**Hand-over after the visit to the toy importer**

They sell to mail-order houses and toy chains under several labels, and renegotiate price every year. They want a ready-to-fly toy hexacopter with a camera that sends live pictures to a phone. They expect 50,000 a year and want €16 ex works, without transmitter and charger.

Their sheet is already printed:
- 156 g ready to fly, battery included
- 3.7 V supply, 20 W mean, 7 minutes in the air
- 115 mm high on its landing gear, within 3 mm, because the display tray is cut

The shipping carton is 470 mm square and 70 mm deep inside. The propellers should travel fitted; the landing gear may come off.

Use and abuse:
- Children from about eight fly it indoors and outside on calm, dry days.
- Any one foot must take 5 N on landing, and any rotor end a 10 N knock, with no lasting bend.
- The pilot must see in the air which way the nose points. The theme is a spider's face under a helmet.
- The camera is aimed by hand, from level to at least 40° down.
- A parent changes a propeller with a small screwdriver. The battery comes out by hand for charging.
- EN 62115 for electric toys applies. A blocked propeller must lose power within half a second, and switched off must mean dead motors.

Our side: we are a plastics moulder with an assembly line. Our moulds take parts up to 180 mm across, and their slides draw only square to one another. The line presses, plugs and drives screws; soldering happens only at the board bench, before anything is built in.

**Design reasoning**

**What hover asks for**

Seven minutes at 20 W is 2.33 Wh, or 630 mAh at 3.7 V. A 650 mAh lithium polymer pouch of 17 g is the nearest fit. My mass sum comes to 178 g, so each rotor carries 0.178 × 9.81 / 6 = 0.29 N. The other cases are 5 N on one foot and 10 N on one rotor end.

**Large slow propellers, small fast motors**

The carton sets the ring. Propellers of 135 mm on a 143 mm radius leave 143 − 135 = 8 mm between neighbouring tips. They sweep 2 × (143 + 67.5) = 421 mm, which leaves 24 mm a side for packing.

The simplest drive puts a small propeller straight on the motor. For equal lift, ideal power goes as one over the diameter. A 55 mm propeller would therefore need 135/55 = 2.5 times the power, and the cell would last about three minutes. The large propeller straight on the motor fails too. It needs about 3 mN m in hover, and a 7 × 20 mm coreless motor gives roughly 0.74 mN m per ampere (3.7 V over 48,000 rpm), so it would draw 4 A against a rated 1.4 A.

So I gear it down. Nine teeth drive 51 at module 0.4, a ratio of 5.67 on 12 mm centres. Hover then takes 3 / 5.67 = 0.53 mN m at 28,000 rpm, for which I allow 0.85 A with losses. The peak of 5 mN m at 6,300 rpm asks 0.88 mN m at 35,700 rpm, close to the motor's rated point. Lift grows with speed squared, so 6,300 against 5,000 rpm should give 1.6 times hover lift. That needs a test.

Brushless motors would last longer, but each needs three half bridges where a brushed one needs a single transistor. At €16 brushed motors win.

**One pod, six times**

Propellers turn alternately left and right. The pod doesn't care, so one housing, cup, cap and carrier serve all six places, at 300,000 of each a year.

The carrier holds motor and rotor shaft at their centre distance. A hard-worked can may reach 110 °C by estimate, where ABS softens, so the carrier is glass-filled nylon. The rest of the pod is ABS. Wheel and pinion are moulded acetal.

The 1.5 mm stainless shaft runs in two oiled bronze bushes with 0.04 mm of play. Lift pulls the wheel's boss up against the lower bush; at rest the propeller adaptor sits on a brass sleeve over the upper one. End play is 0.3 mm. Flying stays dry, so nothing is sealed, and air passes through slots in the cap and seven more in the cup's floor.

The propeller slips over the acetal adaptor and takes one cross screw, which is all a parent has to undo.

**Arms that a 180 mm mould can't make**

A one-piece frame would be 320 mm across, so the arms are separate. The worst is a side arm. A 10 N knock at the rotor acts 101 mm from the saddle in the hub's shoulder, giving 1,010 N mm. Moulded in ABS at 5.5 mm square with 1 mm walls, the arm would see 1,010 / 23 = 44 MPa, about its yield. To halve that it would have to be 7.3 mm square, and would weigh a fifth more than metal.

I take 6063-T6 tube, 5.5 mm square with a 0.4 mm wall: 1,010 / 12.4 = 81 MPa, or 1,010 / 9.3 = 109 MPa if the knock comes across the corners. The alloy yields at about 170 MPa. It is sawn and drilled, needs no mould, and carries the leads inside.

Four arms are 85 mm long. The side ones are 100 mm, because the hub's shoulders are shorter there and the tube has to reach further in.

**A hub that closes on the arms**

The hub is two ABS shells split through the arms' axes, about 154 mm from a front socket to the rear one opposite. They grip each tube over 34 to 42 mm, with two screws beside it and a peg against pulling out. Hooks hold the arms while the hub is open, so the line needs no fixture. Fourteen screws from below close it.

The upper shell carries the spider's face with two white polycarbonate eyes. They are pressed in from behind: a crush rib on each long side grips the window, and a flange keeps the eye from coming out in front. The helmet is a separate moulding, vented over a board of lights. White front propellers tell nose from tail. Lights under the front and rear arms mark only the fore-and-aft line.

Tape under those arms would be one more job for the line, so a clip snaps over the tube at the middle of each strip, between its lights. Each hook gives way by 0.8 mm, which strains its 0.7 mm leg by 1.5 × 0.7 × 0.8 / 6.2² = 2.2%. Acetal bears that. The four clips weigh half a gram together.

**Landing gear that comes off**

Standing height puts the belly 75.5 mm above the floor. With fixed legs the craft would not enter a 70 mm carton. Each leg therefore plugs into a socket and takes one cross screw. With them off and the camera level, the craft is about 59 mm deep from helmet to camera.

The legs lean out by 27° to set the skids 116 mm apart. With 5 N on one foot of a frictionless floor, the leg bends by 145 N mm sideways and 156 fore and aft at its socket, together 213. Over a section modulus of 7.8 mm³ that is 27 MPa, under half of what polycarbonate bears.

Two separate sockets would put the splaying moment into a 1 mm belly. I join them with a channel, which sees 5 × 34.8 / 26 = 7 MPa. No slide draws at 27°, so the sockets are cored roughly and drilled in a jig.

The skids are pressed into their tees and caps, because the line has no glue. The seats are 0.03 mm tighter than the tube, which is gauged to within 0.02 mm either way. At the tightest, tube and seat share a strain of 0.05 / 4.5 = 1.1%, about half of what ABS bears. At the loosest only 0.01 mm of grip is left, and the seats' own moulding spread isn't counted yet; it has to be measured and the seats sized for it.

**Camera and battery under the belly**

The camera is a bought module with its own Wi-Fi radio, in a two-part case. A lug on the case sits in a fork, and one screw sets the friction. Moulded stops end the tilt at level and at 45°.

The battery slides in from the rear, and a barbed tongue catches behind it. The barb is 2 mm high, and a strap stops the tongue after 2.5 mm. There the 1.5 mm thick tongue strains by up to 1.5 × 1.5 × 2.5 / 17² = 1.9%, and ABS bent at every charge bears about 1.5%. The tongue must become longer or thinner before release.

**Current, leads and stopping**

Hover draws 6 × 0.85 + 0.18 for lights + 0.3 for electronics and camera = 5.6 A. Full throttle takes about 11 A. The battery plug lasts at 9 A and bears 15 A for seconds, so the controller cuts motors and lights back to 9 A after ten seconds. Electronics and camera add 0.3 A to that, so the limit must drop to 8.5 A.

A blocked motor would take 5.4 A. The controller reads a shunt and is to shut all motors within 0.2 s. A main transistor feeds the motors only while the controller runs, so the slide switch leaves them dead.

The leads of the motors and of the lights under the arms run through the tubes to keyed plugs on the board. Motors and lights have different pitches and can't be swapped. Only the battery socket is soldered to the board by leads, and that is done at the bench.

**Building and mending**

1. Press bushes, motor and pinion into place, put in the shaft with its wheel, then press on the adaptor.
2. Clip the lights under the front and rear arms, and close each pod on its arm, with the plugs passed through the tube.
3. Screw leg bridge, board and battery holder to the lower shell, snap in the arms and plug in the leads.
4. Press in the eyes, plug in the top lights and close the hub.
5. Add camera, skids, propellers and battery.

The price of hidden leads is that changing a motor means opening its pod and the hub.

**Check against the brief**

- Mass 156 g: missed, at about 178 g. Geared pods (40 g) and hub mouldings (37 g) are where to save most, but 22 g out of these 77 would leave 1 × 55 / 77 = 0.7 mm of a 1 mm wall, which is hard to fill in ABS. So the other mouldings must get lighter too; how thin they can all go has to be worked out, and then tested for filling, knocks and landings.
- 3.7 V: met.
- 20 W mean: missed slightly, 5.58 × 3.7 = 20.6 W. At 156 g the motors need about 5.1 × 156 / 178 = 4.5 A, and the whole craft (4.5 + 0.48) × 3.7 = 18.4 W. That rests on the 0.85 A I allow a motor, so the current has to be measured in hover.
- 7 minutes: missed. 0.65 / 5.58 h is 7.0 minutes only with the cell run flat, and the low-voltage cut-off comes sooner. Once the weight is down, seven minutes take 0.58 Ah and leave a tenth in the cell; a timed flight must show whether the cut-off allows that.
- Height 115 ± 3 mm: met, about 116 mm.
- Carton: met, 421 mm across and about 59 mm deep with the gear off and the camera level. Tilted fully down, the camera brings it to about 69 mm, so it is packed level.
- 5 N on a foot: the leg's plain tube and the bridge's channel hold by calculation; the leg's screw holes, the rest of the gear and the belly's screw bosses are to be tested.
- 10 N on a rotor end: the tube holds; shells and pod are to be tested.
- Heading visible: to be tested in flight. Spider's face under a helmet: met.
- Live picture: to be tested with the bought module.
- Camera tilt: met, 0 to 45°.
- Propeller by screwdriver, battery by hand: met, by one cross screw and one tongue, but the tongue must be reshaped to last.
- Blocked propeller, dead motors and EN 62115: to be tested.
- Mould size, slides and soldering: met, with one drilling step for the leg sockets.
- Only pressing, plugging and screwing on the line: met. Eyes, tees and caps are pressed on, and the light strips are held by clips that press over the tubes. The grip of all four is to be tested.
- €16: not costed; bought parts, mouldings and line time have to be added up before release. Brushed motors, one pod design for all six places and sawn arms serve it.

One more weak spot: I allow 1.75 A a motor at full throttle, above its rated 1.4 A, so that is for short bursts. The 9 A limit would still leave (9 − 0.18) / 6 = 1.47 A for good; 8.5 A brings it under the rating.

I have yet to draw the lighter mouldings; the model below still has the heavy walls. They hold up its release, because the moulds depend on them.

design.py (build123d, millimetres) builds the pieces and their assembly, and ends with product, the parts list, where each made piece names the folder of its shop programs. Its other words: bodies: what moves as one, the first standing still; joins: how the copies of a body hold; joints: a tree, each at 0 in the pose drawn; holds_by: the pair that keeps a setting, or hand, or load; stops: copies that meet at the end of a range; couples: gears, screws, belts and cables; cables: drawn only; order: each copy with the way it comes from, and how far; show: about six seconds of the product at work; yearly: how many are made in a year; spec: the ratings, loads, sizes and flows of such a product; drives: what moves each axis; balances: it walks, flies, swims or balances. Part 1 of 2:

FILE: design.py
"""Toy camera hexacopter: a faceted hub with a helmet canopy, six tube arms with geared rotor pods, skids and a tilting camera."""

import functools
import math

from build123d import *


# Airframe. The nose points to -y; hub and pod pieces have their origin on the seam, which holds the arms' axes.
SEAM_Z = 83.5
ROTOR_R = 143
ARM_ANGLES = (0, 60, 120, 180, 240, 300)
ROTOR_NAMES = ("left", "rear left", "rear right", "right", "front right", "front left")
BLADE_ANGLES = (152, 149, 13, 133, 138, 30)
WALL, UPPER_WALL = 1, 1.1
RIB = 1
DRAFT = 0.6
LEAN = math.tan(math.radians(2))  # draft of the textured outer walls

# Tapping screws: thread, pilot, clearance hole, boss, room for the head
BIG, BIG_PILOT, BIG_CLEAR, BIG_BOSS, BIG_HEAD = 1.7, 1.35, 2.1, 3.6, 3.5
SMALL, SMALL_PILOT, SMALL_CLEAR, SMALL_BOSS, SMALL_HEAD = 1.4, 1.1, 1.7, 3.0, 3.0
BIG_L, SMALL_L, LONG_L, PROP_SCREW_L = 5, 6, 8, 4

# Arms. The side ones reach further into the hub, whose shoulders are shorter there
ARM, ARM_WALL, ARM_R, ARM_END = 5.5, 0.4, 0.5, 124
ARM_L, SIDE_ARM_L = 85, 100
ARM_STARTS = {a: ARM_END - (ARM_L if a % 180 else SIDE_ARM_L) for a in ARM_ANGLES}
ARM_SEAT, ARM_SQUEEZE = ARM - 0.04, 0.08  # the half shells grip a tube on all four sides before their seam shuts
SADDLE_INSET, UPPER_SADDLE, LOWER_SADDLE = 0.7, (1.2, 9), (RIB, 24)  # a saddle with cheeks at each end of a tube
PEG_D, PEG_H, PEG_HOLE, PEG_INSET = 3, 1.3, 3.2, 4  # a peg from below in the hub and one from above in the pod keep the tube from pulling out
HOOK_INSET, HOOK_W, HOOK_T, HOOK_H, HOOK_BARB, HOOK_PLAY = 9, 2.8, 0.9, 5.2, 0.8, 0.1  # two hooks hold each arm while the hub is open

# Hub. For each arm of the left half: the shoulder's face, the socket's tip, the apex (radius, height),
# the flanks' inner corners (radius, offset) and the inner ends of the roof (radius, offset, height).
SHOULDERS = {
    300: (64, 80.5, (52.5, 15), ((28, 11.5), (30, -2), (44, -15)), ((33, 0, 14),)),
    0: (42.5, 60, (37, 16), ((24, 18), (24, -18)), ((24.8, 11, 13.5), (24.8, -11, 13.5))),
    60: (57, 73.5, (48.5, 14), ((29, 12.5), (29, -12.5)), ((30, 6, 13), (30, -6, 13))),
}
SHOULDER_HALF, SHOULDER_H, SHOULDER_DEPTH = 8, 8.8, 5
SHOULDER_R = {a: SHOULDERS[a if a in SHOULDERS else (180 - a) % 360][0] for a in ARM_ANGLES}
SOCKET_TIP, SOCKET_ROOT = (4.4, 5.2, 4.1), (6.9, 7.9, 4.6)  # half width, height above and depth below the seam
SOCKET_CHAMFER = (1.8, 2.8)
DECK_PLAN = ((19, -41), (27.5, -21), (29.5, 30), (12, 48.5))
DECK_Z, BELLY_Z = 10, -8
FLOOR_Z = BELLY_Z + WALL
DECK_OPENING = (31, 62, -4)  # width, length, middle
FACE_FOOT = ((3.6, -56.6), (12.5, -53.5), (19.5, -48), (25, -35))
FACE_SLOPES = (37, 34.5, 31, 30)  # how far each facet leans back above the knee, from the middle outward
FACE_KNEE_Z, FACE_TOP = 6, 19
BROW = ((0, 16.6), (4.7, 18), (9, 15.7), (13.4, 16.2), (17.5, 13), (24, 13.5))  # x, z of the scalloped seam
PRONG = ((4, -48, 6.5), (16, -48, 6.5), (4.3, -55, 6), (15.5, -52.3, 6), (5.1, -60, 1.4), (11.7, -58, 1.4))
CHIN_DEPTH = 4
EYE = (6.9, -52, 7, 3.9, 58)  # x, y, length, width and heading in plan
BLIND_EYE, BLIND_EYE_DEPTH = (14.8, -48.7, 5, 3.6, 70), 0.25
EYE_FLANGE, EYE_GRIP = 0.9, 0.08  # a crush rib on each long side makes the eye so much wider than its window
CLAMP_INSET, CLAMP_OFFSET = 3.5, 5.45  # two screws flank each tube behind its shoulder's face, and take its moment
REGISTER_SCREWS, REGISTER = [(31.5, -9), (-31.5, -9)], 0.8  # their bosses set the shells to each other
PILOT_BOSS_H, BRIDGE_BOSS_H = 4.4, 6.2

# Canopy: elliptic arches (station, height), wider than they are high, along an axis that falls toward the tail
CANOPY_PROFILE = ((-49.8, 0), (-48, 8.2), (-41.5, 16.6), (-28, 23), (-10, 25), (10, 23.8), (27, 21.2), (39.5, 16), (45.5, 8.5), (47.3, 0))
CANOPY_AXIS_Z, CANOPY_TILT, CANOPY_WIDEN, CANOPY_WALL = 5.7, -5.7, 1.14, 1.0
VENTS = (((0, -31, 20, 4.4, 90), (0, -28, 31, 8.6, 90)), ((15.6, -26.8, 20, 4.8, 78), (15.4, -25, 33, 9.4, 79)))  # opening, funnel
VENT_DEPTH = 1.3
CREST_OUTER = ((6.5, 42), (9.3, 18), (10.4, -8), (8.7, -32))
CREST_INNER = ((6.8, -19), (4.2, -5), (0, 9))
CREST_H, WEB_H, WEB_FRONT = 0.8, 0.35, -7.5
DENT = ((15.5, 16.5), (19, 3.5), (16, 6), (12.5, -2.5), (11.5, 5), (12.8, 13))
DIMPLE = (13, 29, 9, 3.6, 98)
DENT_DEPTH = 0.7
RIDGE, RIDGE_W, RIDGE_H = ((13.8, 36), (18.2, 19), (20.8, 0)), 1.1, 0.3  # a slim ridge runs under the dents on each flank
CANOPY_SCREWS = [(21, -1), (-21, -1)]

# Boards
BOARD_PLAN = ((21, -18), (21, 23), (18, 26), (-18, 26), (-21, 23), (-21, -18), (-6, -38), (6, -38))
BOARD_T, BOARD_Z = 0.8, -2.5
BOARD_SCREWS = [(14, -21.5), (-14, -21.5), (11, 22.5), (-11, 22.5)]
# Keyed sockets for each arm: x, y, and the heading toward the plus pin. Their two pitches keep motors and lights apart.
MOTOR_SOCKETS = {0: (18.4, 4, 90), 60: (5.8, 23.2, 0), 120: (-5.8, 23.2, 180), 180: (-18.4, 4, 90), 240: (-8, -22.8, 180), 300: (8, -22.8, 0)}
STRIP_SOCKETS = {60: (18.4, 20, 90), 120: (0, 23.2, 180), 240: (-3.5, -28.5, 180), 300: (3.5, -28.5, 0)}
TOP_LIGHT_SOCKET = (18.4, 12.5, 90)
LIGHT_SOCKETS = [*STRIP_SOCKETS.values(), TOP_LIGHT_SOCKET]
MOTOR_SOCKET, MOTOR_PITCH, LIGHT_SOCKET, LIGHT_PITCH = (4.5, 3.4, 4.2), 1.5, (4.2, 3.2, 4.2), 1.25
MATED_H = 6.2
AERIAL_PAD, AERIAL_L = (13.5, 0), 30
BATTERY_PADS = ((-15.2, 22.7), (-15.2, 19.3))
SWITCH_AT, SWITCH, SWITCH_LEVER, SWITCH_TRAVEL, SWITCH_PITCH = (0, -35), (8.5, 3.7, 3.5), (2, 1.5, 6), 2, 2.5
CAMERA_SOCKET_AT, CAMERA_SOCKET, CAMERA_PITCH = (17.5, -14), (3.2, 5.6, 4.2), 1.25
LIGHT_T = 0.8
TOP_BOARD, TOP_BOARD_AT = (30, 22), (0, -21, 19.5)
TOP_BOARD_SCREWS = [(6.5, 8), (-6.5, 8)]
TOP_BOARD_PADS = ((0.8, 8.5), (-0.8, 8.5))  # plus, minus
STRIP, STRIP_R, STRIP_PADS = (30, 5), 96, ((13, 0.8), (13, -0.8))  # plus, minus
CLIP_L, CLIP_T, CLIP_BARB = 5, 0.7, 0.8  # a clip over the arm holds each strip at its middle, between the lights
MOTOR_LEAD, LIGHT_LEAD, BATTERY_LEAD = 0.6, 0.5, 1.6

# Pods, about the rotor's axis with the arm toward -x. Rows: height, radius, the lobe's offset and radius.
POD_UPPER = ((0, 16.6, 13.5, 8.6), (3, 16.2, 13.2, 8.3), (6, 15.1, 12.6, 7.6), (8.5, 13.7, 12, 6.7), (11, 11.8, 11.5, 5.9))
POD_LOWER = ((0, 16.6, 13.5, 8.6), (-3.5, 16.05, 13.3, 8.5), (-7, 14.6, 13, 8.4))
CAP_LAND, CAP_SKIRT = (11.7, 11.7, 11.5, 5.8), (12.7, 10.3, 10.7, 5.6)
MOUTH = -29
NECK = ((MOUTH, 4.8, 5.5, 5.5, 2), (-24.5, 5.3, 6, 5.9, 2.6), (-19.7, 6.4, 7.7, 6.3, 4.2), (-15, 7.9, 10.1, 6.6, 6.8))  # x, half width, height, depth, corner
FLARE = ((-28.6, 5.1, 3.9), (-23, 7.2, 2.6), (-17, 10.1, 1.6), (-11.5, 12.9, 1.25), (-6, 14.9, 1.1))  # x, half width, half height
SPOON, SPOON_X, SPOON_H = (13, 3.4), -7.5, 0.3  # each flare runs out in a raised strip with a round end
CUP_R, CUP_LOBE_R, CUP_Z = 12.3, 6, -15
TOWER, TOWER_Z, TOWER_HOLE = ((0, 7), (-6.5, 4.7), (-10, 5)), 15.3, 7.4  # drums (x, radius) over shaft and motor
GUARD_POSTS, GUARD_POST, GUARD_POST_Z = [(14.6, 0), (11.5, 8.8), (11.5, -8.8)], 3, 10.2
CAP_POSTS, CAP_POST_Z, CAP_PEG = [(5.9, 8.2), (5.9, -8.2)], 13.2, 1.7  # a peg under each post sets the cap on the housing
CAP_RIDGE, CAP_OVAL, CAP_OVAL_R, TOWER_STEP = (10.2, 0.9), (4.4, 1.4), 8.7, (0.4, 13.6)
PIMPLE = (-19, 0, 7.5)
CAP_SCREWS, CAP_SEAT_Z = [(0.8, 9), (0.8, -9)], 12
CUP_SCREWS = [(-12, 7.9), (-12, -7.9)]
CUP_TABS, CUP_TAB_R, CUP_TAB_H = (35, -35, 120, -120), 14.8, 1.4  # they set the cup in the housing's rim
CUP_NOTCHES, CUP_NOTCH = (85, -85), (2, 0.7)
POST_SOCKET_H, EAR_W, EAR_T = 1.2, 3.4, 1.2  # the carrier's posts enter the housing's top, and its ears lie under the cup's screws
LEAD_WAY = (2.6, 4.3)  # width and depth of the notches by which a strip's leads enter the pod under the tube
CUP_VENT, CUP_VENT_R = (6.4, 3), 6.9  # the motor's cooling air leaves by seven slots in the floor
POD_TOP = POD_UPPER[-1][0]

# Rotor drive
MODULE, PINION_TEETH, GEAR_TEETH, SHIFT, BACKLASH = 0.4, 9, 51, 0.45, 0.1
CENTRES = MODULE * (PINION_TEETH + GEAR_TEETH) / 2
MOTOR_D, MOTOR_L, MOTOR_SHAFT, MOTOR_SHAFT_L, MOTOR_Z = 7, 20, 1, 4, -9.3
PINION_W, GEAR_W, GEAR_WEB, GEAR_BOSS, GEAR_Z = 3, 1.8, 0.9, 3.6, -12.8
SHAFT_D, SHAFT_L, SHAFT_CHAMFER, KNURL_L = 1.5, 30, 0.2, 3
SHAFT_TIP, SHAFT_TIP_L = 1.35, 3.7  # the upper knurl rises to 1.45, and so passes the bushes
BUSH_D, BUSH_L, BUSH_FLANGE, BUSH_FLANGE_T, BUSH_PLAY = 3, 2.5, 4, 0.5, 0.04
CARRIER_HALF, CARRIER_TUBE, CARRIER_RIB, SLEEVE_TOP = 7, 5, 1.2, 1
MOTOR_SEAT, CRUSH_RIB, CRUSH = MOTOR_D + 0.08, 1, 0.06
END_PLAY = 0.3  # set with a shim while the adaptor is pressed on
PRESS = 0.05
SPACER_D, SPACER_BORE, SPACER_L = 2.5, 1.7, 4.5
SPACER_Z = CARRIER_HALF + BUSH_FLANGE_T
ADAPTOR_Z, ADAPTOR_D, ADAPTOR_L, COLLAR_D, COLLAR_L = SPACER_Z + SPACER_L, 3.2, 11, 4.6, 2.5
CROSS_SCREW_Z = 19

# Propeller, from the top of its hub. Rows: radius, leading edge (y, z), trailing edge (y, z), thickness, camber.
PROP_D, PROP_Z, PROP_HUB, PROP_EYE = 135, 28.5, 5.4, 3.8
BLADE_ROOT = ((0, 5, -1.7, -5, -1.7, 2.6, 0.4), (4, 5.2, -1.4, -5.2, -2.3, 2.2, 0.5), (9, 5.5, -1.1, -6.8, -3.8, 1.5, 0.8), (16, 5.7, -1, -12, -7, 1.1, 1.2))
BLADE_TIP = (PROP_D / 2, 4.5, -1.3, -5, -3.8, 0.85, 0.5)
BLADE_EDGE, TIP_R = 0.75, 2.5  # edges blunt enough to fill

# Landing gear: each leg stands in its socket under the belly, held by a cross screw, and comes off for packing
LEG_Y, LEG_LEAN, SKID_X, PAD_D, PAD_L, PAD_Y = 2, 27, 58, 15, 10, 35
TUBE_D, TUBE_WALL, SKID_L = 4.5, 0.9, 90
LEG_SPAN = (SEAM_Z + BELLY_Z - PAD_D / 2) / math.cos(math.radians(LEG_LEAN))
LEG_X = SKID_X - LEG_SPAN * math.sin(math.radians(LEG_LEAN))
SOCKET_D, SOCKET_L, LEG_BORE = 7.6, 12.5, 4.6
BRIDGE_H, BRIDGE_W, BRIDGE_T = 7, 4, 1.2  # a channel joins the two sockets, and takes the legs' splaying moment
FOOT_X, FOOT_Y, FOOT_W, FOOT_T = 23.2, 7, 7.4, 2.4  # a foot before and behind each socket takes its screw
BRIDGE_PEGS, BRIDGE_PEG = [(12, -1.4), (-12, -1.4)], 2
BRIDGE_POCKETS, POCKET_D, POCKET_DEPTH = [(24.6, 0), (-24.6, 0)], 2.8, 4.8  # they core out the sockets' roots
TEE_D, TEE_L, TEE_H = 7, 14, 18
LEG_INSET, LUG_INSET, LUG_L = 4, 3, 4.8
LEG_L = LEG_SPAN - 2 * LEG_INSET
LEG_HOLES = (LUG_INSET, LEG_L - TEE_H + LEG_INSET + LUG_INSET)  # each cross screw bites both walls of the leg
SKID_CAP_D, SKID_CAP_L = 6.8, 7
SKID_SEAT, PAD_BORE = TUBE_D - 0.03, 4  # tee and caps are pressed on; the foam is stretched over the skid
BRIDGE_SCREWS = [(s * FOOT_X, LEG_Y + y) for s in (1, -1) for y in (FOOT_Y, -FOOT_Y)]

# Battery and its holder
CELL, CELL_Y = (25, 45, 8.5), 27.2  # an 852543 pouch is 2 longer with its protection board
BAY_W, BAY_H, BAY_FRONT, BAY_REAR, BAY_FLOOR = 26, 9.4, 4.5, 51, 1.5  # the cell may swell by a tenth, and its end stands behind the hub
BAY_WINDOW = (18, 15)
CATCH_Y = CELL_Y + CELL[1] / 2 + 0.3
BARB, BARB_W, TONGUE_W, TONGUE_L, TONGUE_SLOT, TAB_L = 2, 10, 14, 17, 1.2, 5  # the barb is twice the cell's play; 4 N on the tab free it
STOP_GAP, STOP_W, STOP_T = 2.5, 3, 1.2  # a strap under the tongue ends its travel
HOLDER_SCREWS = [(s * 16.3, y) for y in (11, 34) for s in (1, -1)]
INLET, INLET_AT = (6.4, 9, 4.2), (-24.5, 21)  # a keyed two-pin socket of 2 mm pitch; its mouth faces out between two arms
PLUG, PLUG_IN = (4.8, 14, 2.8), 4.5

# Camera, about its pivot
PIVOT_Y, PIVOT_Z, TILT = -8, 69, 45
CASE_W, CASE_H, CASE_MID, CASE_R = 26, 16, -4.5, 1.8
CASE_FRONT, CASE_SEAM, CASE_BACK = -17.5, -9.5, -4.5
LENS_Z, LENS_D, BARREL_D, BARREL_L = -7.7, 4.6, 7.4, 2.4
CASE_SCREWS = [(9, CASE_MID), (-9, CASE_MID)]
CAMERA_LEAD_D, CAMERA_LEAD_Z, CAMERA_LEAD_GRIP = 1.4, -8.5, 0.2
LUG_T, LUG_R, CHEEK_T, BRACKET_T, TOE = 2.4, 2.8, 1.4, 1.2, (2, 7)
BRACKET_SCREWS = [(9, PIVOT_Y), (-9, PIVOT_Y)]

BLACK = "#2b2b30 plastic"
BASE = (Align.CENTER, Align.CENTER, Align.MIN)
HANG = (Align.CENTER, Align.CENTER, Align.MAX)


def polar(r, angle, offset=0, z=0):
    """A point of the arm at that angle."""
    c, s = math.cos(math.radians(angle)), math.sin(math.radians(angle))
    return (r * c - offset * s, r * s + offset * c, z)


def flipped(points):
    return [(-x, *rest) for x, *rest in points]


def pin(d, start, end, mode=Mode.ADD, draft=DRAFT):
    """A boss or cored hole along z, d across at start and widening by its draft toward end."""
    radii = [d / 2, d / 2 + abs(end - start) * math.tan(math.radians(draft))]
    with Locations((0, 0, min(start, end))):
        Cone(*(radii if end > start else radii[::-1]), abs(end - start), align=BASE, mode=mode)


def bore(d, start, end, mode=Mode.SUBTRACT):
    """A seat or short hole along z, without draft."""
    with Locations((0, 0, min(start, end))):
        Cylinder(d / 2, abs(end - start), align=BASE, mode=mode)


def lead_in(d, z, way, size=0.3):
    """Chamfers the mouth at z of a hole that runs from there in the direction way."""
    radii = [d / 2 + size, d / 2]
    with Locations((0, 0, z)):
        Cone(*radii[::way], size, align=BASE if way > 0 else HANG, mode=Mode.SUBTRACT)


def pad(length, width, start, end, mode=Mode.ADD, draft=DRAFT):
    """A rib or pocket along z, of that size at start and widening by its draft toward end."""
    grow = abs(end - start) * math.tan(math.radians(draft))
    corners = [(i * (length / 2 + g), j * (width / 2 + g), z) for z, g in ((start, 0), (end, grow)) for i in (1, -1) for j in (1, -1)]
    add(faceted(corners), mode=mode)


def faceted(corners, wall=0):
    """The convex block on these corners; with a wall, the room inside it, open at the seam."""
    with BuildPart() as block:
        ConvexPolyhedron(corners)
        for face in block.faces() if wall else ():
            if abs(face.center().Z) > 1e-6:
                split(bisect_by=Plane(face).offset(-wall), keep=Keep.BOTTOM)
    return block.part


def oval(x, y, length, width, heading, z0, z1):
    """An upright prism on an ellipse."""
    with BuildPart() as prism:
        with BuildSketch(Plane.XY.offset(z0)), Locations((x, y)):
            Ellipse(length / 2, width / 2, rotation=heading)
        extrude(amount=z1 - z0)
    return prism.part


def both_sides(shape):
    return [shape, shape.mirror(Plane.YZ)]


# ---------------------------------------------------------------- hub

def shoulder_corners(angle, side):
    face, _, apex, flanks, roof = SHOULDERS[angle]
    plan = [(face, SHOULDER_HALF), (face, -SHOULDER_HALF), *flanks]
    high, middle = SHOULDER_H if side > 0 else -SHOULDER_DEPTH, face - 12
    shrink = 1 - abs(high) * LEAN / 7
    corners = [(r, t, 0) for r, t in plan] + [(middle + (r - middle) * shrink, t * shrink, high) for r, t in plan]
    if side > 0:
        corners += [(apex[0], 0, apex[1]), *roof]
    return [polar(r, angle, t, z) for r, t, z in corners]


def socket_corners(angle, side):
    face, tip = SHOULDERS[angle][:2]
    corners = []
    for r, (half, up, down), cut in zip((tip, face - 2.5), (SOCKET_TIP, SOCKET_ROOT), SOCKET_CHAMFER):
        high, cut = (up, cut) if side > 0 else (down, cut / 2)
        for t, z in ((half, 0), (half - (high - cut) * LEAN, high - cut), (half - (high - cut) * LEAN - cut, high)):
            corners += [polar(r - z * LEAN, angle, s * t, side * z) for s in (1, -1)]
    return corners


def drawn_in(plan, z, by, centre=(0, 0), reach=28):
    """The plan at height z, scaled toward its centre so that its walls stand about so much further in."""
    k = 1 - by / reach
    return [(centre[0] + (x - centre[0]) * k, centre[1] + (y - centre[1]) * k, z) for x, y in plan]


@functools.cache
def face_block(wall):
    """The spider's face, ending on top in the scalloped brow."""
    plan = [*FACE_FOOT, *flipped(FACE_FOOT)]
    brow = [(x, z - 1.35 * wall) for x, z in flipped(BROW[:0:-1]) + list(BROW)]
    with BuildPart() as face:
        add(faceted(drawn_in(plan, 0, 0) + drawn_in(plan, FACE_TOP, FACE_TOP * LEAN, (0, -45), 20), wall))
        for (x0, y0), (x1, y1), slope in zip(flipped(FACE_FOOT[:1]) + list(FACE_FOOT), FACE_FOOT, FACE_SLOPES):
            for s in (1, -1) if x0 > 0 else (1,):
                up = Vector(s * (y1 - y0), x0 - x1).normalized() + Vector(0, 0, math.tan(math.radians(slope)))
                split(bisect_by=Plane((s * x1, y1, FACE_KNEE_Z), z_dir=up).offset(-wall), keep=Keep.BOTTOM)
        with BuildSketch(Plane.XZ):
            with BuildLine():
                for k in range(0, len(brow) - 1, 2):
                    ThreePointArc(*brow[k:k + 3])
                Polyline(brow[-1], (brow[-1][0], 25), (brow[0][0], 25), brow[0])
            make_face()
        extrude(amount=70, mode=Mode.SUBTRACT)
    return face.part


@functools.cache
def hub_body(side, wall=0):
    """The outside of the upper (1) or lower (-1) shell; with a wall, the room inside it."""
    deck = [*DECK_PLAN, *flipped(DECK_PLAN)]
    prong_foot = [(x + 0.25 * (1 if x > 8 else -1), y - 0.2, 0) for x, y, _ in PRONG]
    if side > 0:
        middle = drawn_in(deck, 0, 0) + drawn_in(deck, DECK_Z, DECK_Z * LEAN)
        prong = prong_foot + list(PRONG)
    else:
        middle = drawn_in(deck, 0, 0) + drawn_in(deck, -SHOULDER_DEPTH, 0.25) + drawn_in(deck, BELLY_Z, 0.9)
        prong = prong_foot + [(x, y, -CHIN_DEPTH) for x, y, _ in PRONG]
    chin = [*FACE_FOOT, *flipped(FACE_FOOT)]
    with BuildPart() as body:
        add(faceted(middle, wall))
        add(face_block(wall) if side > 0 else faceted(drawn_in(chin, 0, 0) + drawn_in(chin, -CHIN_DEPTH, 0.35), wall))
        for corners in [prong] + [block(angle, side) for angle in SHOULDERS for block in (shoulder_corners, socket_corners)]:
            add(both_sides(faceted(corners, wall)))
    return body.part


def tube_seat(start, length):
    """The room that an arm takes between two half shells: they clamp its top and bottom, and the sides have draft."""
    half, high, wide = ARM_SEAT / 2, (ARM - ARM_SQUEEZE) / 2, ARM_SEAT / 2 + ARM / 2 * math.tan(math.radians(3))
    with BuildPart() as seat:
        with BuildSketch(Plane.YZ.offset(start)):
            Polygon((wide, 0), (half, high), (-half, high), (-wide, 0), (-half, -high), (half, -high), align=None)
        extrude(amount=length)
    return seat.part


@functools.cache
def arm_seats():
    with BuildPart() as seats:
        for angle, start in ARM_STARTS.items():
            with Locations(Rot(0, 0, angle)):
                add(tube_seat(start - 0.5, 60))
    return seats.part


def along_arms(radii, shift, offsets=(0,)):
    """A place on each arm, so far beyond its radius and to each of these sides."""
    return [Rot(0, 0, angle) * Pos(r + shift, t) for angle, r in radii.items() for t in offsets]


def hub_screws():
    return [tuple(place.position)[:2] for place in along_arms(SHOULDER_R, -CLAMP_INSET, (CLAMP_OFFSET, -CLAMP_OFFSET))] + REGISTER_SCREWS


def hub_saddles(side):
    """One at each tube's inner end, and one in its shoulder's face, which runs on into the screw bosses."""
    with Locations(*along_arms(ARM_STARTS, SADDLE_INSET)):
        pad(*(UPPER_SADDLE if side > 0 else LOWER_SADDLE), 0, side * 16)
    with Locations(*along_arms(SHOULDER_R, -0.6)):
        pad(RIB, 2 * SHOULDER_HALF, 0, side * 16)
    with Locations(*along_arms(SHOULDER_R, -CLAMP_INSET / 2 - 0.4, (CLAMP_OFFSET + 2, -CLAMP_OFFSET - 2))):
        pad(CLAMP_INSET, 4.8, 0, side * 16)


@functools.cache
def hook_pair():
    """Two barbed posts beside a tube, and the window between them through which their barbs are moulded."""
    inner, catch, foot = ARM / 2 + HOOK_PLAY, ARM / 2 + 0.05, -SHOULDER_DEPTH - 1
    lean = (catch - foot) * math.tan(math.radians(DRAFT))
    with BuildPart() as hooks:
        with BuildSketch(Plane.YZ):
            Polygon((inner + lean, foot), (inner + HOOK_T + lean, foot), (inner + HOOK_T, HOOK_H), (inner + 0.2, HOOK_H),
                    (ARM / 2 - HOOK_BARB, catch + 0.4), (ARM / 2 - HOOK_BARB, catch), (inner, catch), align=None)
            mirror(about=Plane.YZ)
        extrude(amount=HOOK_W, both=True)
        pad(HOOK_W, 2 * ARM, HOOK_H, foot, Mode.INTERSECT, 3)
        split(bisect_by=Plane.XY.offset(WALL / 2 - SHOULDER_DEPTH))
    with BuildPart() as window:
        pad(2 * HOOK_W, 2 * inner, catch, foot)
        pad(HOOK_W, 2 * ARM, HOOK_H, foot, Mode.INTERSECT, 3)
    return hooks.part, window.part


def make_upper_shell():
    with BuildPart() as ribs:
        hub_saddles(1)
        with Locations(*hub_screws()):
            pin(BIG_BOSS, 0, 18)
        add(hub_body(1, WALL / 2), mode=Mode.INTERSECT)
    with BuildPart() as pilots:  # cored up to the roof, against sink marks
        with Locations(*hub_screws()):
            pin(BIG_PILOT - 0.24, 15, 0, draft=0.5)
        add(hub_body(1, UPPER_WALL), mode=Mode.INTERSECT)
    with BuildPart() as blind_eyes:
        add(both_sides(oval(*BLIND_EYE, FACE_KNEE_Z + 1, FACE_TOP)))
        add(hub_body(1, BLIND_EYE_DEPTH), mode=Mode.SUBTRACT)
    with BuildPart() as backing:
        x, y, length, width, heading = BLIND_EYE
        add(both_sides(oval(x, y, length + WALL, width + WALL, heading, FACE_KNEE_Z - 1, FACE_TOP)))
        add(hub_body(1, WALL / 2), mode=Mode.INTERSECT)
        add(hub_body(1, UPPER_WALL + BLIND_EYE_DEPTH), mode=Mode.SUBTRACT)
    with BuildPart() as shell:
        add(hub_body(1))
        add(hub_body(1, UPPER_WALL), mode=Mode.SUBTRACT)
        add([ribs.part, backing.part])
        add(arm_seats(), mode=Mode.SUBTRACT)
        add(both_sides(oval(*EYE, 3, FACE_TOP)), mode=Mode.SUBTRACT)
        add(blind_eyes.part, mode=Mode.SUBTRACT)
        with BuildSketch(Plane.XY.offset(3)), Locations((0, DECK_OPENING[2])):
            RectangleRounded(*DECK_OPENING[:2], 9)
        extrude(amount=FACE_TOP, mode=Mode.SUBTRACT)
        add(pilots.part, mode=Mode.SUBTRACT)
        with Locations(*CANOPY_SCREWS):
            bore(BIG_CLEAR, 3, FACE_TOP)
    return shell.part


def belly_pilots():
    """Where screws enter the belly from below."""
    return [(spot, PILOT_BOSS_H) for spot in HOLDER_SCREWS + BRACKET_SCREWS] + [(spot, BRIDGE_BOSS_H) for spot in BRIDGE_SCREWS]


def make_lower_shell():
    hooks, window = hook_pair()
    with BuildPart() as ribs:
        hub_saddles(-1)
        with Locations(*along_arms(ARM_STARTS, PEG_INSET)):
            pin(PEG_D + 0.4, -ARM / 2, BELLY_Z)
        with Locations(*hub_screws()):
            pin(BIG_HEAD + 2 * WALL, 0, BELLY_Z)
        with Locations(*BOARD_SCREWS):
            pin(BIG_BOSS, BOARD_Z, BELLY_Z)
        for spot, high in belly_pilots():
            with Locations(spot):
                pin(BIG_BOSS, BELLY_Z + high, BELLY_Z)
        with Locations(*[(x + math.copysign(3.5, x), y) for x, y in BRIDGE_SCREWS]):  # ribs lead the landing load into the side walls
            pad(6, RIB, -SHOULDER_DEPTH + 2 * WALL, BELLY_Z)
        add(hub_body(-1, WALL / 2), mode=Mode.INTERSECT)
    with BuildPart() as shell:
        add(hub_body(-1))
        add(hub_body(-1, WALL), mode=Mode.SUBTRACT)
        add(ribs.part)
        add(arm_seats(), mode=Mode.SUBTRACT)
        with Locations(*along_arms(ARM_STARTS, PEG_INSET)):
            pin(PEG_D - 0.2, PEG_H - ARM / 2, -ARM / 2, draft=6)
        with Locations(*along_arms(ARM_STARTS, HOOK_INSET)):
            add(hooks)
            add(window, mode=Mode.SUBTRACT)
        with Locations(*REGISTER_SCREWS):
            pin(BIG_HEAD + 2 * WALL, REGISTER, 0)
            pin(BIG_BOSS + 0.25, 0, REGISTER, Mode.SUBTRACT, 10)
        with Locations(*hub_screws()):
            pin(BIG_HEAD, -1, -SHOULDER_DEPTH - 0.5, Mode.SUBTRACT)
            bore(BIG_CLEAR, -2, 1)
        with Locations(*BOARD_SCREWS):
            pin(BIG_PILOT - 0.04, FLOOR_Z, BOARD_Z, Mode.SUBTRACT, 0.5)
        for spot, high in belly_pilots():
            with Locations(spot):
                pin(BIG_PILOT - 0.04, BELLY_Z + high, BELLY_Z, Mode.SUBTRACT, 0.5)
        with BuildSketch(Plane.XY.offset(BELLY_Z)):
            with Locations(SWITCH_AT):
                RectangleRounded(SWITCH_LEVER[0] + SWITCH_TRAVEL + 1, SWITCH_LEVER[1] + 1, 0.5)
            with Locations(CAMERA_SOCKET_AT):
                RectangleRounded(CAMERA_SOCKET[0] + 1.2, CAMERA_SOCKET[1] + 1.2, 0.5)
            with Locations((BATTERY_PADS[0][0] - 1.3, INLET_AT[1])):
                RectangleRounded(INLET[2] + 1.2, INLET[0] + 1, 1)  # the battery socket passes here on its leads
            with Locations(*[(x, LEG_Y + y) for x, y in BRIDGE_PEGS]):
                SlotOverall(BRIDGE_PEG + 0.4, BRIDGE_PEG + 0.15)
        extrude(amount=WALL, mode=Mode.SUBTRACT)
    return shell.part


def make_eye_lens():
    """The left eye: it fills its window, and its flange lies behind the face."""
    x, y, length, width, heading = EYE
    with BuildPart() as flange:
        add(oval(x, y, length + EYE_FLANGE, width + EYE_FLANGE, heading, 0, FACE_TOP))
        add(face_block(UPPER_WALL), mode=Mode.INTERSECT)
    with BuildPart() as lens:
        add(oval(x, y, length - 0.1, width - 0.1, heading, 0, FACE_TOP))
        add(oval(x, y, 2, width + EYE_GRIP, heading, 0, FACE_TOP))  # its two ends are the crush ribs
        add(face_block(0), mode=Mode.INTERSECT)
        add(flange.part)
        split(bisect_by=eye_plane().offset(-UPPER_WALL - 0.8))
    return lens.part


def eye_plane():
    return Plane(face_block(0).faces().sort_by_distance((*EYE[:2], FACE_KNEE_Z + 7))[0])


def make_right_eye_lens():
    with BuildPart() as lens:
        add(mirror(make_eye_lens(), Plane.YZ, mode=Mode.PRIVATE))
    return lens.part


# ---------------------------------------------------------------- canopy

@functools.cache
def dome(inset=0):
    """The helmet's smooth body, or the surface that lies so far inside it: a loft through elliptic arches along its falling axis."""
    profile = Edge.make_spline([Vector(s, r) for s, r in CANOPY_PROFILE], tangents=[Vector(0, 1), Vector(0, -1)], scale=False)
    axis = Location((0, 0, CANOPY_AXIS_Z), (CANOPY_TILT, 0, 0))
    arches = []
    for k in range(17):
        spot, way = profile @ (0.03 + 0.94 * k / 16), profile % (0.03 + 0.94 * k / 16)
        y, high, half = spot.X + inset * way.Y, spot.Y - inset * way.X, CANOPY_WIDEN * spot.Y - inset * way.X
        points = [Vector(half * math.cos(a), y, high * math.sin(a)) for a in (math.radians(15 * n - 15) for n in range(15))]
        arches.append(axis * Wire([Edge.make_spline(points, parameters=list(range(15))), Edge.make_line(points[-1], points[0])]))
    return Solid.make_loft(arches)


def on_dome(x, y, inset):
    """The point of the helmet over x, y, so far under its skin."""
    return max((p for p, _ in dome(inset).find_intersection_points(Axis((x, y, 0), (0, 0, 1)))), key=lambda p: p.Z)


def ring(x, y, length, width, heading):
    """Twelve points round an ellipse in plan."""
    turn = Location((x, y), heading)
    return [(turn * Pos(length / 2 * math.cos(k * math.pi / 6), width / 2 * math.sin(k * math.pi / 6))).position for k in range(12)]


@functools.cache
def vent_funnels():
    """Each vent narrows from its outline on the skin to its opening, and runs straight down from there."""
    funnels = []
    for opening, outline in VENTS:
        rims = ([on_dome(p.X, p.Y, 0) + (0, 0, 3) for p in ring(*outline)], [on_dome(p.X, p.Y, 0) + (0, 0, 0.3) for p in ring(*outline)],
                [on_dome(p.X, p.Y, VENT_DEPTH) for p in ring(*opening)], [Vector(p.X, p.Y, FACE_TOP - 3) for p in ring(*opening)])
        rims = ([Vector(p.X, p.Y, 40) for p in rims[0]], *rims[1:])
        funnel = Solid.make_loft([Wire([Edge.make_spline(r, periodic=True, parameters=list(range(13)))]) for r in rims], ruled=True)
        funnels += both_sides(funnel) if opening[0] else [funnel]
    return funnels


def dent_plan():
    """A notched dent and an oval dimple on each side of the crest."""
    with BuildSketch() as plan:
        with BuildLine():
            Polyline(*DENT[:4])
            Spline(*DENT[3:], DENT[0])
        make_face()
        with Locations(DIMPLE[:2]):
            Ellipse(DIMPLE[2] / 2, DIMPLE[3] / 2, rotation=DIMPLE[4])
        mirror(about=Plane.YZ)
    return plan.sketch


@functools.cache
def canopy_room():
    """The hollow under the helmet; the wall steps in behind the vents' funnels and the dents."""
    with BuildPart() as backing:
        for _, (x, y, length, width, heading) in VENTS:
            prism = oval(x, y, length + 1, width + 1.6, heading, FACE_TOP - 3, 40)
            add(both_sides(prism) if x else prism)
        add(dome(VENT_DEPTH + 0.9), mode=Mode.SUBTRACT)
    with BuildPart() as pads:
        with BuildSketch(Plane.XY.offset(DECK_Z + 2)):
            for box in [dent.bounding_box() for dent in dent_plan().faces()]:
                with Locations(box.center()):
                    RectangleRounded(box.size.X + 2 * CANOPY_WALL, box.size.Y + 2 * CANOPY_WALL, 2)
        extrude(amount=30)
        add(dome(DENT_DEPTH + CANOPY_WALL), mode=Mode.SUBTRACT)
    with BuildPart() as room:
        add(dome(CANOPY_WALL))
        add([backing.part, pads.part], mode=Mode.SUBTRACT)
    return room.part


@functools.cache
def canopy_skin():
    """The helmet from outside: the horned crest with its web, and two dents and a ridge a side."""
    with BuildPart() as horns:
        with BuildSketch(Plane.XY.offset(DECK_Z + 2)):
            with BuildLine():
                Spline(*CREST_OUTER)
                Spline(CREST_OUTER[-1], *CREST_INNER)
                Polyline(CREST_OUTER[0], (0, CREST_OUTER[0][1]), CREST_INNER[-1])
            make_face()
            mirror(about=Plane.YZ)
        extrude(amount=30)
        add(dome(-CREST_H), mode=Mode.INTERSECT)
    with BuildPart() as web:
        with BuildSketch(Plane.XY.offset(FACE_TOP)):
            with Locations((0, WEB_FRONT + 3.5)):
                Rectangle(15, 30)
            with Locations((0, WEB_FRONT - 14)):
                Ellipse(7.3, 14, mode=Mode.SUBTRACT)
        extrude(amount=20)
        add(dome(-WEB_H), mode=Mode.INTERSECT)
    with BuildPart() as ridges:
        with BuildSketch(Plane.XY.offset(DECK_Z + 2)):
            with BuildLine():
                ThreePointArc(*RIDGE)
                ThreePointArc(RIDGE[0], (RIDGE[1][0] + RIDGE_W, RIDGE[1][1]), RIDGE[2])
            make_face()
            mirror(about=Plane.YZ)
        extrude(amount=30)
        add(dome(-RIDGE_H), mode=Mode.INTERSECT)
    with BuildPart() as dents:
        with BuildSketch(Plane.XY.offset(DECK_Z + 2)):
            add(dent_plan())
        extrude(amount=30)
        add(dome(DENT_DEPTH), mode=Mode.SUBTRACT)
    with BuildPart() as skin:
        add([dome(0), horns.part, web.part, ridges.part])
        add([dents.part, *vent_funnels()], mode=Mode.SUBTRACT)
    return skin.part


@functools.cache
def canopy_posts():
    x, y, z = TOP_BOARD_AT
    holes = [(x + u, y + v) for u, v in TOP_BOARD_SCREWS]
    with BuildPart() as posts:
        with Locations(*CANOPY_SCREWS):
            pin(BIG_BOSS, DECK_Z, 35)
            pin(BIG_PILOT - 0.12, DECK_Z + 7, DECK_Z, Mode.SUBTRACT, 0.5)
        with Locations(*holes):
            pin(SMALL_BOSS, z + LIGHT_T, 35)
            pin(SMALL_PILOT - 0.1, z + 7, z, Mode.SUBTRACT, 0.5)
        add(dome(CANOPY_WALL / 2), mode=Mode.INTERSECT)
    return posts.part


@functools.cache
def canopy_seat():
    """The deck's level with the shoulders and the face that rise from it: the canopy's rim follows them."""
    with BuildPart() as seat:
        add(hub_body(1))
        with Locations((0, 0, DECK_Z)):
            Box(170, 170, 40, align=HANG)
    return seat.part


def make_canopy():
    with BuildPart() as canopy:
        add(canopy_skin())
        add(canopy_room(), mode=Mode.SUBTRACT)
        add(canopy_seat(), mode=Mode.SUBTRACT)
        add(canopy_posts())
    return canopy.part


# ---------------------------------------------------------------- arms and pods

def arm_tube(length):
    """Its peg holes lie in opposite walls, so that either end may go first."""
    with BuildPart() as arm:
        with BuildSketch(Plane.YZ):
            RectangleRounded(ARM, ARM, ARM_R)
            RectangleRounded(ARM - 2 * ARM_WALL, ARM - 2 * ARM_WALL, ARM_R - ARM_WALL, mode=Mode.SUBTRACT)
        extrude(amount=length)
        with Locations((PEG_INSET, 0)):
            bore(PEG_HOLE, -ARM, 0)
        with Locations((length - PEG_INSET, 0)):
            bore(PEG_HOLE, 0, ARM)
    return arm.part


def make_arm():
    return arm_tube(ARM_L)


def make_side_arm():
    return arm_tube(SIDE_ARM_L)


def egg(z, radius, lobe, lobe_radius):
    """A pod's outline at height z: a circle round the rotor, a smaller one toward the arm, and their tangents."""
    back = (radius - lobe_radius) / lobe
    across = math.sqrt(1 - back ** 2)
    wide = [(-radius * back, s * radius * across, z) for s in (1, -1)]
    slim = [(-lobe - lobe_radius * back, s * lobe_radius * across, z) for s in (1, -1)]
    return Face(Wire([Edge.make_three_point_arc(wide[1], (radius, 0, z), wide[0]), Edge.make_line(wide[0], slim[0]),
                      Edge.make_three_point_arc(slim[0], (-lobe - lobe_radius, 0, z), slim[1]), Edge.make_line(slim[1], wide[1])]))


def arch(x, half, high, corner):
    """Half a section of the pod's neck, standing on the seam."""
    with BuildSketch(Plane.YZ.offset(x)) as section:
        top = half - abs(high) * LEAN
        Polygon(*[(half, 0), (top, high), (-top, high), (-half, 0)][::1 if high > 0 else -1], align=None)
        fillet([v for v in section.vertices() if abs(v.Y) > 0.1], corner)
    return section.sketch


def lobes(circles, z0, z1, draft, edge=0):
    """Drums (x, radius) that run into each other, of those radii at their rounded end z1 and widening toward z0."""
    drums = []
    for x, r in circles:
        with BuildPart() as drum:
            with Locations((x, 0)):
                pin(2 * r, z1, z0, draft=draft)
            if edge:
                fillet(drum.edges().filter_by(GeomType.CIRCLE).sort_by(SortBy.RADIUS)[0], edge)
        drums.append(drum.part)
    return drums


def spoons(side):
    """The upper (1) or lower (-1) halves of the raised strips on the pod's two flanks."""
    rows = POD_UPPER if side > 0 else POD_LOWER
    with BuildPart() as strips:
        with BuildSketch(Plane.XZ), Locations((SPOON_X, 0)):
            SlotOverall(*SPOON)
        extrude(amount=20, both=True)
        loft([egg(z, r + SPOON_H, lobe, small + SPOON_H) for z, r, lobe, small in rows], mode=Mode.INTERSECT)
    return strips.part


@functools.cache
def pod_body(side, wall=0):
    """The outside of the pod's housing (1) or cup (-1); with a wall, the room inside it."""
    rows = POD_UPPER if side > 0 else POD_LOWER
    end = rows[-1][0] - side * wall
    slopes = [0] + [(a[1] - b[1]) / abs(a[0] - b[0]) for a, b in zip(rows, rows[1:])]
    eggs = [egg(z, r - wall * math.hypot(1, 1.1 * s), lobe, small - wall * math.hypot(1, 0.9 * s)) for (z, r, lobe, small), s in zip(rows, slopes)]
    necks = [arch(x + (wall if x == MOUTH else 0), half - wall, side * ((up if side > 0 else down) - wall), (corner if side > 0 else 0.6 + corner / 2) - wall) for x, half, up, down, corner in NECK]
    flares = [Plane.YZ.offset(x) * Face(Wire.make_polygon([(half, 0), (half - 0.5, side * high), (0.5 - half, side * high), (-half, 0)])) for x, half, high in FLARE]
    with BuildPart() as body:
        loft(eggs)
        if wall:
            split(bisect_by=Plane.XY.offset(end), keep=Keep.BOTTOM if side > 0 else Keep.TOP)
        loft(necks)
        if not wall:
            loft(flares)
            add(spoons(side))
        if side < 0:
            add(lobes(((0, CUP_R - wall), (-CENTRES, CUP_LOBE_R - wall)), rows[-1][0] + 1.5, CUP_Z + wall, 1, 0 if wall else 0.6))
    return body.part


def pod_arm_seat():
    return tube_seat(MOUTH - 1, ARM_END - ROTOR_R - MOUTH + 1.3)


def pod_lead_way():
    with BuildPart() as way:
        with Locations(((MOUTH + ARM_END - ROTOR_R) / 2, 0)):
            pad(ARM_END - ROTOR_R - MOUTH + 1, LEAD_WAY[0], -LEAD_WAY[1], 0, draft=3)
    return way.part


def pod_saddle(side):
    """It runs from wall to wall and up to the seam, so that its cheeks hold the tube sideways."""
    with Locations((ARM_END - ROTOR_R - SADDLE_INSET, 0)):
        pad(RIB, 3 * ARM, 0, side * 9)


def make_pod_housing():
    peg, ceiling = (ARM_END - ROTOR_R - PEG_INSET, 0), POD_TOP - WALL
    with BuildPart() as ribs:
        pod_saddle(1)
        with Locations(peg):
            pin(PEG_D + 0.4, ARM / 2, 9)
        with Locations(*CUP_SCREWS):
            pin(SMALL_BOSS, 0, POD_TOP)
        with Locations(*CAP_SCREWS):
            pin(SMALL_BOSS + 2 * WALL + 0.2, ceiling - POST_SOCKET_H, POD_TOP)
        add(pod_body(1, WALL / 2), mode=Mode.INTERSECT)
    with BuildPart() as housing:
        add(pod_body(1))
        with Locations(*GUARD_POSTS):  # sockets for a propeller guard
            pin(GUARD_POST, GUARD_POST_Z, 0.5, draft=1)
        with Locations(PIMPLE):
            Sphere(1.5)
        add(pod_body(1, WALL), mode=Mode.SUBTRACT)
        add(ribs.part)
        add(pod_arm_seat(), mode=Mode.SUBTRACT)
        with Locations(peg):
            pin(PEG_D - 0.2, ARM / 2 - PEG_H, ARM / 2, draft=6)
        with Locations(*GUARD_POSTS):
            bore(1.2, GUARD_POST_Z - 2.6, GUARD_POST_Z)
        with Locations(*CUP_SCREWS):
            pin(SMALL_PILOT - 0.06, SMALL_L - EAR_T - 0.3, 0, Mode.SUBTRACT, 0.5)
        with Locations(*CAP_SCREWS):
            pin(SMALL_BOSS + 0.15, ceiling, ceiling - POST_SOCKET_H, Mode.SUBTRACT, 10)
            bore(SMALL_CLEAR, POD_TOP - 2, POD_TOP)
        with Locations(*CAP_POSTS):
            bore(CAP_PEG + 0.15, ceiling - 0.2, POD_TOP)
        extrude(egg(POD_TOP - WALL - 0.2, TOWER[0][1] - 1.3, CENTRES - 0.6, MOTOR_D / 2 + 1), amount=2, mode=Mode.SUBTRACT)
    return housing.part


def make_pod_cup():
    ledge, rim = POD_LOWER[-1][:2]
    notches = [Rot(0, 0, a) * Pos(rim, 0) for a in CUP_NOTCHES]
    with BuildPart() as ribs:
        pod_saddle(-1)
        with Locations(*CUP_SCREWS):
            pin(SMALL_HEAD + 2 * WALL, -EAR_T, ledge)
        with Locations(*[Rot(0, 0, a) * Pos(CUP_TAB_R + 0.6, 0) for a in CUP_TABS]):
            pad(2.8, RIB + 0.1, 0, ledge)
        with Locations(*notches):
            pad(4, CUP_NOTCH[0] + 2 * WALL, ledge + CUP_NOTCH[1] + WALL, ledge)
        add(pod_body(-1, WALL / 2), mode=Mode.INTERSECT)
    with BuildPart() as cup:
        add(pod_body(-1))
        add(pod_body(-1, WALL), mode=Mode.SUBTRACT)
        add(ribs.part)
        add([pod_arm_seat(), pod_lead_way()], mode=Mode.SUBTRACT)
        with Locations(*[Rot(0, 0, a) * Pos(CUP_TAB_R, 0) for a in CUP_TABS]):
            pad(RIB, RIB - 0.35, CUP_TAB_H, 0, draft=8)
        with Locations(*notches):
            pad(2, CUP_NOTCH[0], ledge + CUP_NOTCH[1], ledge - 0.1, Mode.SUBTRACT, 5)
        with Locations(*CUP_SCREWS):
            pin(SMALL_HEAD, -EAR_T - WALL, ledge - 0.1, Mode.SUBTRACT)
            bore(SMALL_CLEAR, -EAR_T - 2, -EAR_T)
        with BuildSketch(Plane.XY.offset(CUP_Z)):
            with PolarLocations(CUP_VENT_R, 6):
                SlotOverall(*CUP_VENT)
            with Locations((-CENTRES - 1.5, 0)):
                SlotOverall(*CUP_VENT, rotation=90)
        extrude(amount=WALL, mode=Mode.SUBTRACT)
    return cup.part


def cap_room():
    return lobes([(x, r - WALL) for x, r in TOWER], POD_TOP, TOWER_Z - WALL, 6)


def make_pod_cap():
    ridge_r, ridge_w = CAP_RIDGE
    with BuildPart() as cap:
        loft([egg(*POD_UPPER[-1]), egg(*CAP_LAND), egg(*CAP_SKIRT)], ruled=True)
        add(lobes(TOWER, CAP_SKIRT[0], TOWER_Z, 6, 0.4))
        add(lobes([(x, r + TOWER_STEP[0]) for x, r in TOWER], CAP_LAND[0], TOWER_STEP[1], 6))
        with BuildSketch(Plane.XY.offset(CAP_LAND[0])):
            SlotArc(Edge.make_three_point_arc(CAP_POSTS[0], (ridge_r, 0), CAP_POSTS[1]), ridge_w)
        extrude(amount=CAP_POST_Z - CAP_LAND[0] - 0.1)
        with Locations(*CAP_POSTS):
            pin(2.8, CAP_POST_Z, POD_TOP, draft=2)
            bore(1, POD_TOP + WALL, TOWER_Z)
            pin(CAP_PEG - 0.3, POD_TOP - WALL, POD_TOP, draft=8)
        add(cap_room(), mode=Mode.SUBTRACT)
        bore(TOWER_HOLE, POD_TOP, TOWER_Z)
        with BuildSketch(Plane.XY.offset(CAP_SEAT_Z)):  # an oval at the outer end, and one round each screw
            with Locations((CAP_OVAL_R, 0)):
                Ellipse(CAP_OVAL[1] / 2, CAP_OVAL[0] / 2)
            with Locations(*CAP_SCREWS):
                Ellipse(CAP_OVAL[0] / 2 + 0.2, SMALL_HEAD / 2)
        extrude(amount=TOWER_Z - CAP_SEAT_Z, mode=Mode.SUBTRACT)
        with Locations(*CAP_SCREWS):
            bore(SMALL_CLEAR, POD_TOP, TOWER_Z)
        with BuildSketch(Plane.XY.offset(TOWER_Z)):  # cooling slots over the motor
            with Locations((TOWER[-1][0], 0)), PolarLocations(2.8, 3, 90, 270):
                SlotOverall(2.2, 1, rotation=90)
        extrude(amount=-WALL, mode=Mode.SUBTRACT)
    return cap.part

def make_carrier():
    """Holds motor and rotor shaft at their centre distance, and is screwed at four points: two posts under the housing's top, two ears beside the motor."""
    post_top = POD_TOP - WALL
    with BuildPart() as carrier:
        for end in (CARRIER_HALF, -CARRIER_HALF):
            pin(CARRIER_TUBE, end, 0)
        with Locations((-CENTRES, 0)):
            pin(MOTOR_SEAT + 2 * WALL, MOTOR_Z - 0.9, 0)
            pin(MOTOR_SEAT + 2 * WALL + 0.3, SLEEVE_TOP, 0)
        with Locations((-CENTRES / 2 + 0.6, 0)):
            pad(CENTRES - 5, CARRIER_RIB, -CARRIER_HALF + 1, 0)
            pad(CENTRES - 5, 3, SLEEVE_TOP, 0)
        with Locations((CAP_SCREWS[0][0], 0)):
            pad(SMALL_BOSS - 0.4, 2 * CAP_SCREWS[0][1], SLEEVE_TOP, 0)
            pad(CARRIER_RIB, 2 * CAP_SCREWS[0][1], CARRIER_HALF - 2, 0)
        with BuildSketch(), Locations((CUP_SCREWS[0][0], 0)):
            SlotCenterToCenter(2 * CUP_SCREWS[0][1], EAR_W, rotation=90)
        extrude(amount=-EAR_T)
        with Locations(*CUP_SCREWS):
            bore(SMALL_CLEAR, -EAR_T, 0)
        with Locations(*CAP_SCREWS):
            pin(SMALL_BOSS, post_top, 0)
            pin(SMALL_PILOT - 0.08, post_top - 5, post_top, Mode.SUBTRACT, 0.5)
        for way in (1, -1):
            pin(BUSH_D - 0.05, way * (CARRIER_HALF - BUSH_L), way * CARRIER_HALF, Mode.SUBTRACT, 0.5)
            pin(BUSH_D - 0.5, 0, way * CARRIER_HALF, Mode.SUBTRACT)
            lead_in(BUSH_D - 0.01, way * CARRIER_HALF, -way, 0.2)
        with Locations((-CENTRES, 0)):
            pin(MOTOR_SEAT, MOTOR_Z, SLEEVE_TOP, Mode.SUBTRACT, 0.5)
            with PolarLocations((MOTOR_D - CRUSH + CRUSH_RIB) / 2, 6, 30):  # crush ribs grip the can; the cap lies over its rear edge
                bore(CRUSH_RIB, MOTOR_Z, SLEEVE_TOP, Mode.ADD)
            lead_in(MOTOR_D - CRUSH - 0.1, SLEEVE_TOP, -1, 0.45)
            bore(MOTOR_D - 1.8, MOTOR_Z - 1, MOTOR_Z)
    return carrier.part


def gear_outline(teeth, shift, addendum):
    """Involute teeth of 20 degrees, the first one on +x."""
    pitch, pressure = MODULE * teeth / 2, math.radians(20)
    base, tip, root = pitch * math.cos(pressure), pitch + MODULE * (addendum + shift), pitch - MODULE * (1.25 - shift)
    thick = MODULE * (math.pi / 2 + 2 * shift * math.tan(pressure)) - BACKLASH / 2
    start = max(root, base)

    def flank(r, tooth, way):
        roll = math.acos(min(base / r, 1))
        half = thick / (2 * pitch) + math.tan(pressure) - pressure - math.tan(roll) + roll
        return polar(r, 360 * tooth / teeth + way * math.degrees(half))

    with BuildSketch() as outline:
        with BuildLine():
            for k in range(teeth):
                for way in (-1, 1):
                    ThreePointArc(*[flank(r, k, way) for r in (start, (start + tip) / 2, tip)])
                Line(flank(tip, k, -1), flank(tip, k, 1))
                gap = [flank(start, k, 1), flank(start, k + 1, -1)]
                Polyline(gap[0], *([flank(root, k, 1), flank(root, k + 1, -1)] if root < base - 0.05 else []), gap[1])
        make_face()
    return outline.sketch


def make_main_gear():
    boss_l = -CARRIER_HALF - BUSH_FLANGE_T - END_PLAY - GEAR_Z
    with BuildPart() as gear:
        extrude(gear_outline(GEAR_TEETH, -SHIFT, 1), amount=GEAR_W)
        pin(MODULE * GEAR_TEETH - 3.6, GEAR_WEB, GEAR_W, Mode.SUBTRACT, 3)
        pin(GEAR_BOSS, boss_l, 0)
        with BuildSketch():
            with PolarLocations(5.2, 5):
                Ellipse(2.2, 1.7)
        extrude(amount=GEAR_W, mode=Mode.SUBTRACT)
        bore(SHAFT_D - PRESS, 0, boss_l)
        lead_in(SHAFT_D - PRESS, boss_l, -1, 0.2)
    return gear.part


def make_pinion():
    with BuildPart() as pinion:
        extrude(gear_outline(PINION_TEETH, SHIFT, 0.8), amount=PINION_W)
        bore(MOTOR_SHAFT - PRESS, 0, PINION_W)
        lead_in(MOTOR_SHAFT - PRESS, PINION_W, -1, 0.15)
        lead_in(MOTOR_SHAFT - PRESS, 0, 1, 0.15)
    return pinion.part


def shaft_profile():
    r, tip, c, step = SHAFT_D / 2, SHAFT_TIP / 2, SHAFT_CHAMFER, SHAFT_L - SHAFT_TIP_L
    return [(0, 0), (r - c, 0), (r, c), (r, step - c), (tip, step), (tip, SHAFT_L - c), (tip - c, SHAFT_L), (0, SHAFT_L)]


def make_rotor_shaft():
    """Knurled at its foot for the wheel, and on its slimmer tip for the adaptor."""
    with BuildPart() as shaft:
        with BuildSketch(Plane.XZ):
            Polygon(*shaft_profile(), align=None)
        revolve(axis=Axis.Z)
    return shaft.part


def make_spacer_sleeve():
    with BuildPart() as sleeve:
        Cylinder(SPACER_D / 2, SPACER_L, align=BASE)
        bore(SPACER_BORE, 0, SPACER_L)
    return sleeve.part


def make_adaptor():
    depth = GEAR_Z + SHAFT_L - ADAPTOR_Z + 0.3
    with BuildPart() as adaptor:
        pin(COLLAR_D, 0, COLLAR_L)
        pin(ADAPTOR_D - 0.16, ADAPTOR_L, COLLAR_L, draft=0.5)
        chamfer(adaptor.edges().group_by(Axis.Z)[-1], 0.3)
        bore(SHAFT_D - PRESS, 0, depth - SHAFT_TIP_L)
        bore(SHAFT_TIP - PRESS, 0, depth)
        lead_in(SHAFT_D - PRESS, 0, 1, 0.2)
        with Locations(Plane.XZ.offset(-ADAPTOR_D)), Locations((0, CROSS_SCREW_Z - ADAPTOR_Z)):
            bore(SMALL_PILOT, 0, 2 * ADAPTOR_D)
    return adaptor.part


def airfoil(x, lead_y, lead_z, trail_y, trail_z, thick, camber):
    """A section of the blade: two arcs between a blunt leading and trailing edge."""
    lead, trail = Vector(x, lead_y, lead_z), Vector(x, trail_y, trail_z)
    normal, edge = Vector(1, 0, 0).cross((lead - trail).normalized()), Vector(0, 0, BLADE_EDGE / 2)
    top, bottom = [(lead + trail) / 2 + normal * (camber + s * thick / 2) for s in (1, -1)]
    return Face(Wire([Edge.make_three_point_arc(lead + edge, top, trail + edge), Edge.make_line(trail + edge, trail - edge),
                      Edge.make_three_point_arc(trail - edge, bottom, lead - edge), Edge.make_line(lead - edge, lead + edge)]))


@functools.cache
def make_propeller():
    """Lifts when it turns anticlockwise, seen from above."""
    foot, screw = ADAPTOR_Z + COLLAR_L - PROP_Z, CROSS_SCREW_Z - PROP_Z
    with BuildPart() as blade:
        loft([airfoil(*row) for row in BLADE_ROOT])
        loft([airfoil(*BLADE_ROOT[-1]), airfoil(*BLADE_TIP)])
        with BuildSketch(Plane.XY.offset(-12)) as plan:
            with BuildLine():
                Polyline((-1, 8), (PROP_D / 2 - 8, BLADE_TIP[1] + 1), (PROP_D / 2 - 0.05, BLADE_TIP[1] - 0.4), (PROP_D / 2 - 0.05, BLADE_TIP[3] + 0.4), (BLADE_ROOT[-1][0], -18), (-1, -18), close=True)
            make_face()
            fillet(plan.vertices().group_by(Axis.X)[-1], TIP_R)
        extrude(amount=16, mode=Mode.INTERSECT)
    with BuildPart() as propeller:
        with PolarLocations(0, 2):
            add(blade.part)
        pin(PROP_HUB, foot, -1.2, draft=0.5)
        pin(ADAPTOR_D - 0.07, ADAPTOR_Z + ADAPTOR_L + 0.5 - PROP_Z, foot, Mode.SUBTRACT, 0.5)
        lead_in(ADAPTOR_D + 0.1, foot, 1)
        pin(PROP_EYE - 0.2, ADAPTOR_Z + ADAPTOR_L + 1.8 - PROP_Z, 1, Mode.SUBTRACT, 1.5)
        with Locations(Plane.XZ), Locations((0, screw)):
            bore(SMALL_CLEAR, 0, PROP_HUB)
            bore(SMALL_HEAD, PROP_HUB / 2 - 0.15, PROP_HUB)
    return propeller.part


def make_clockwise_propeller():
    with BuildPart() as propeller:
        add(make_propeller().mirror(Plane.YZ))
    return propeller.part


# ---------------------------------------------------------------- landing gear

def leg_sockets():
    """Each leg runs down along z from its place on the belly."""
    return [Pos(s * LEG_X, 0) * Rot(0, 180 - s * LEG_LEAN, 0) for s in (1, -1)]


def channel_block(top, bottom, start, end):
    """A bar from one leg's axis to the other's, between these depths under the belly; it widens by its draft from y = start to end."""
    grow, splay = abs(end - start) * math.tan(math.radians(DRAFT)), math.tan(math.radians(LEG_LEAN))
    return faceted([(s * (LEG_X + depth * splay), y, -depth) for y, g in ((start, 0), (end, grow)) for depth in (top - g, bottom + g) for s in (1, -1)])


def leg_bore():
    """A drilled socket with its lead-in."""
    with BuildPart() as hole:
        with BuildSketch(Plane.XZ):
            r = LEG_BORE / 2
            Polygon((0, LEG_INSET - 0.6 * r), (r, LEG_INSET), (r, SOCKET_L - 0.3), (r + 0.3, SOCKET_L), (0, SOCKET_L), align=None)
        revolve(axis=Axis.Z)
    return hole.part
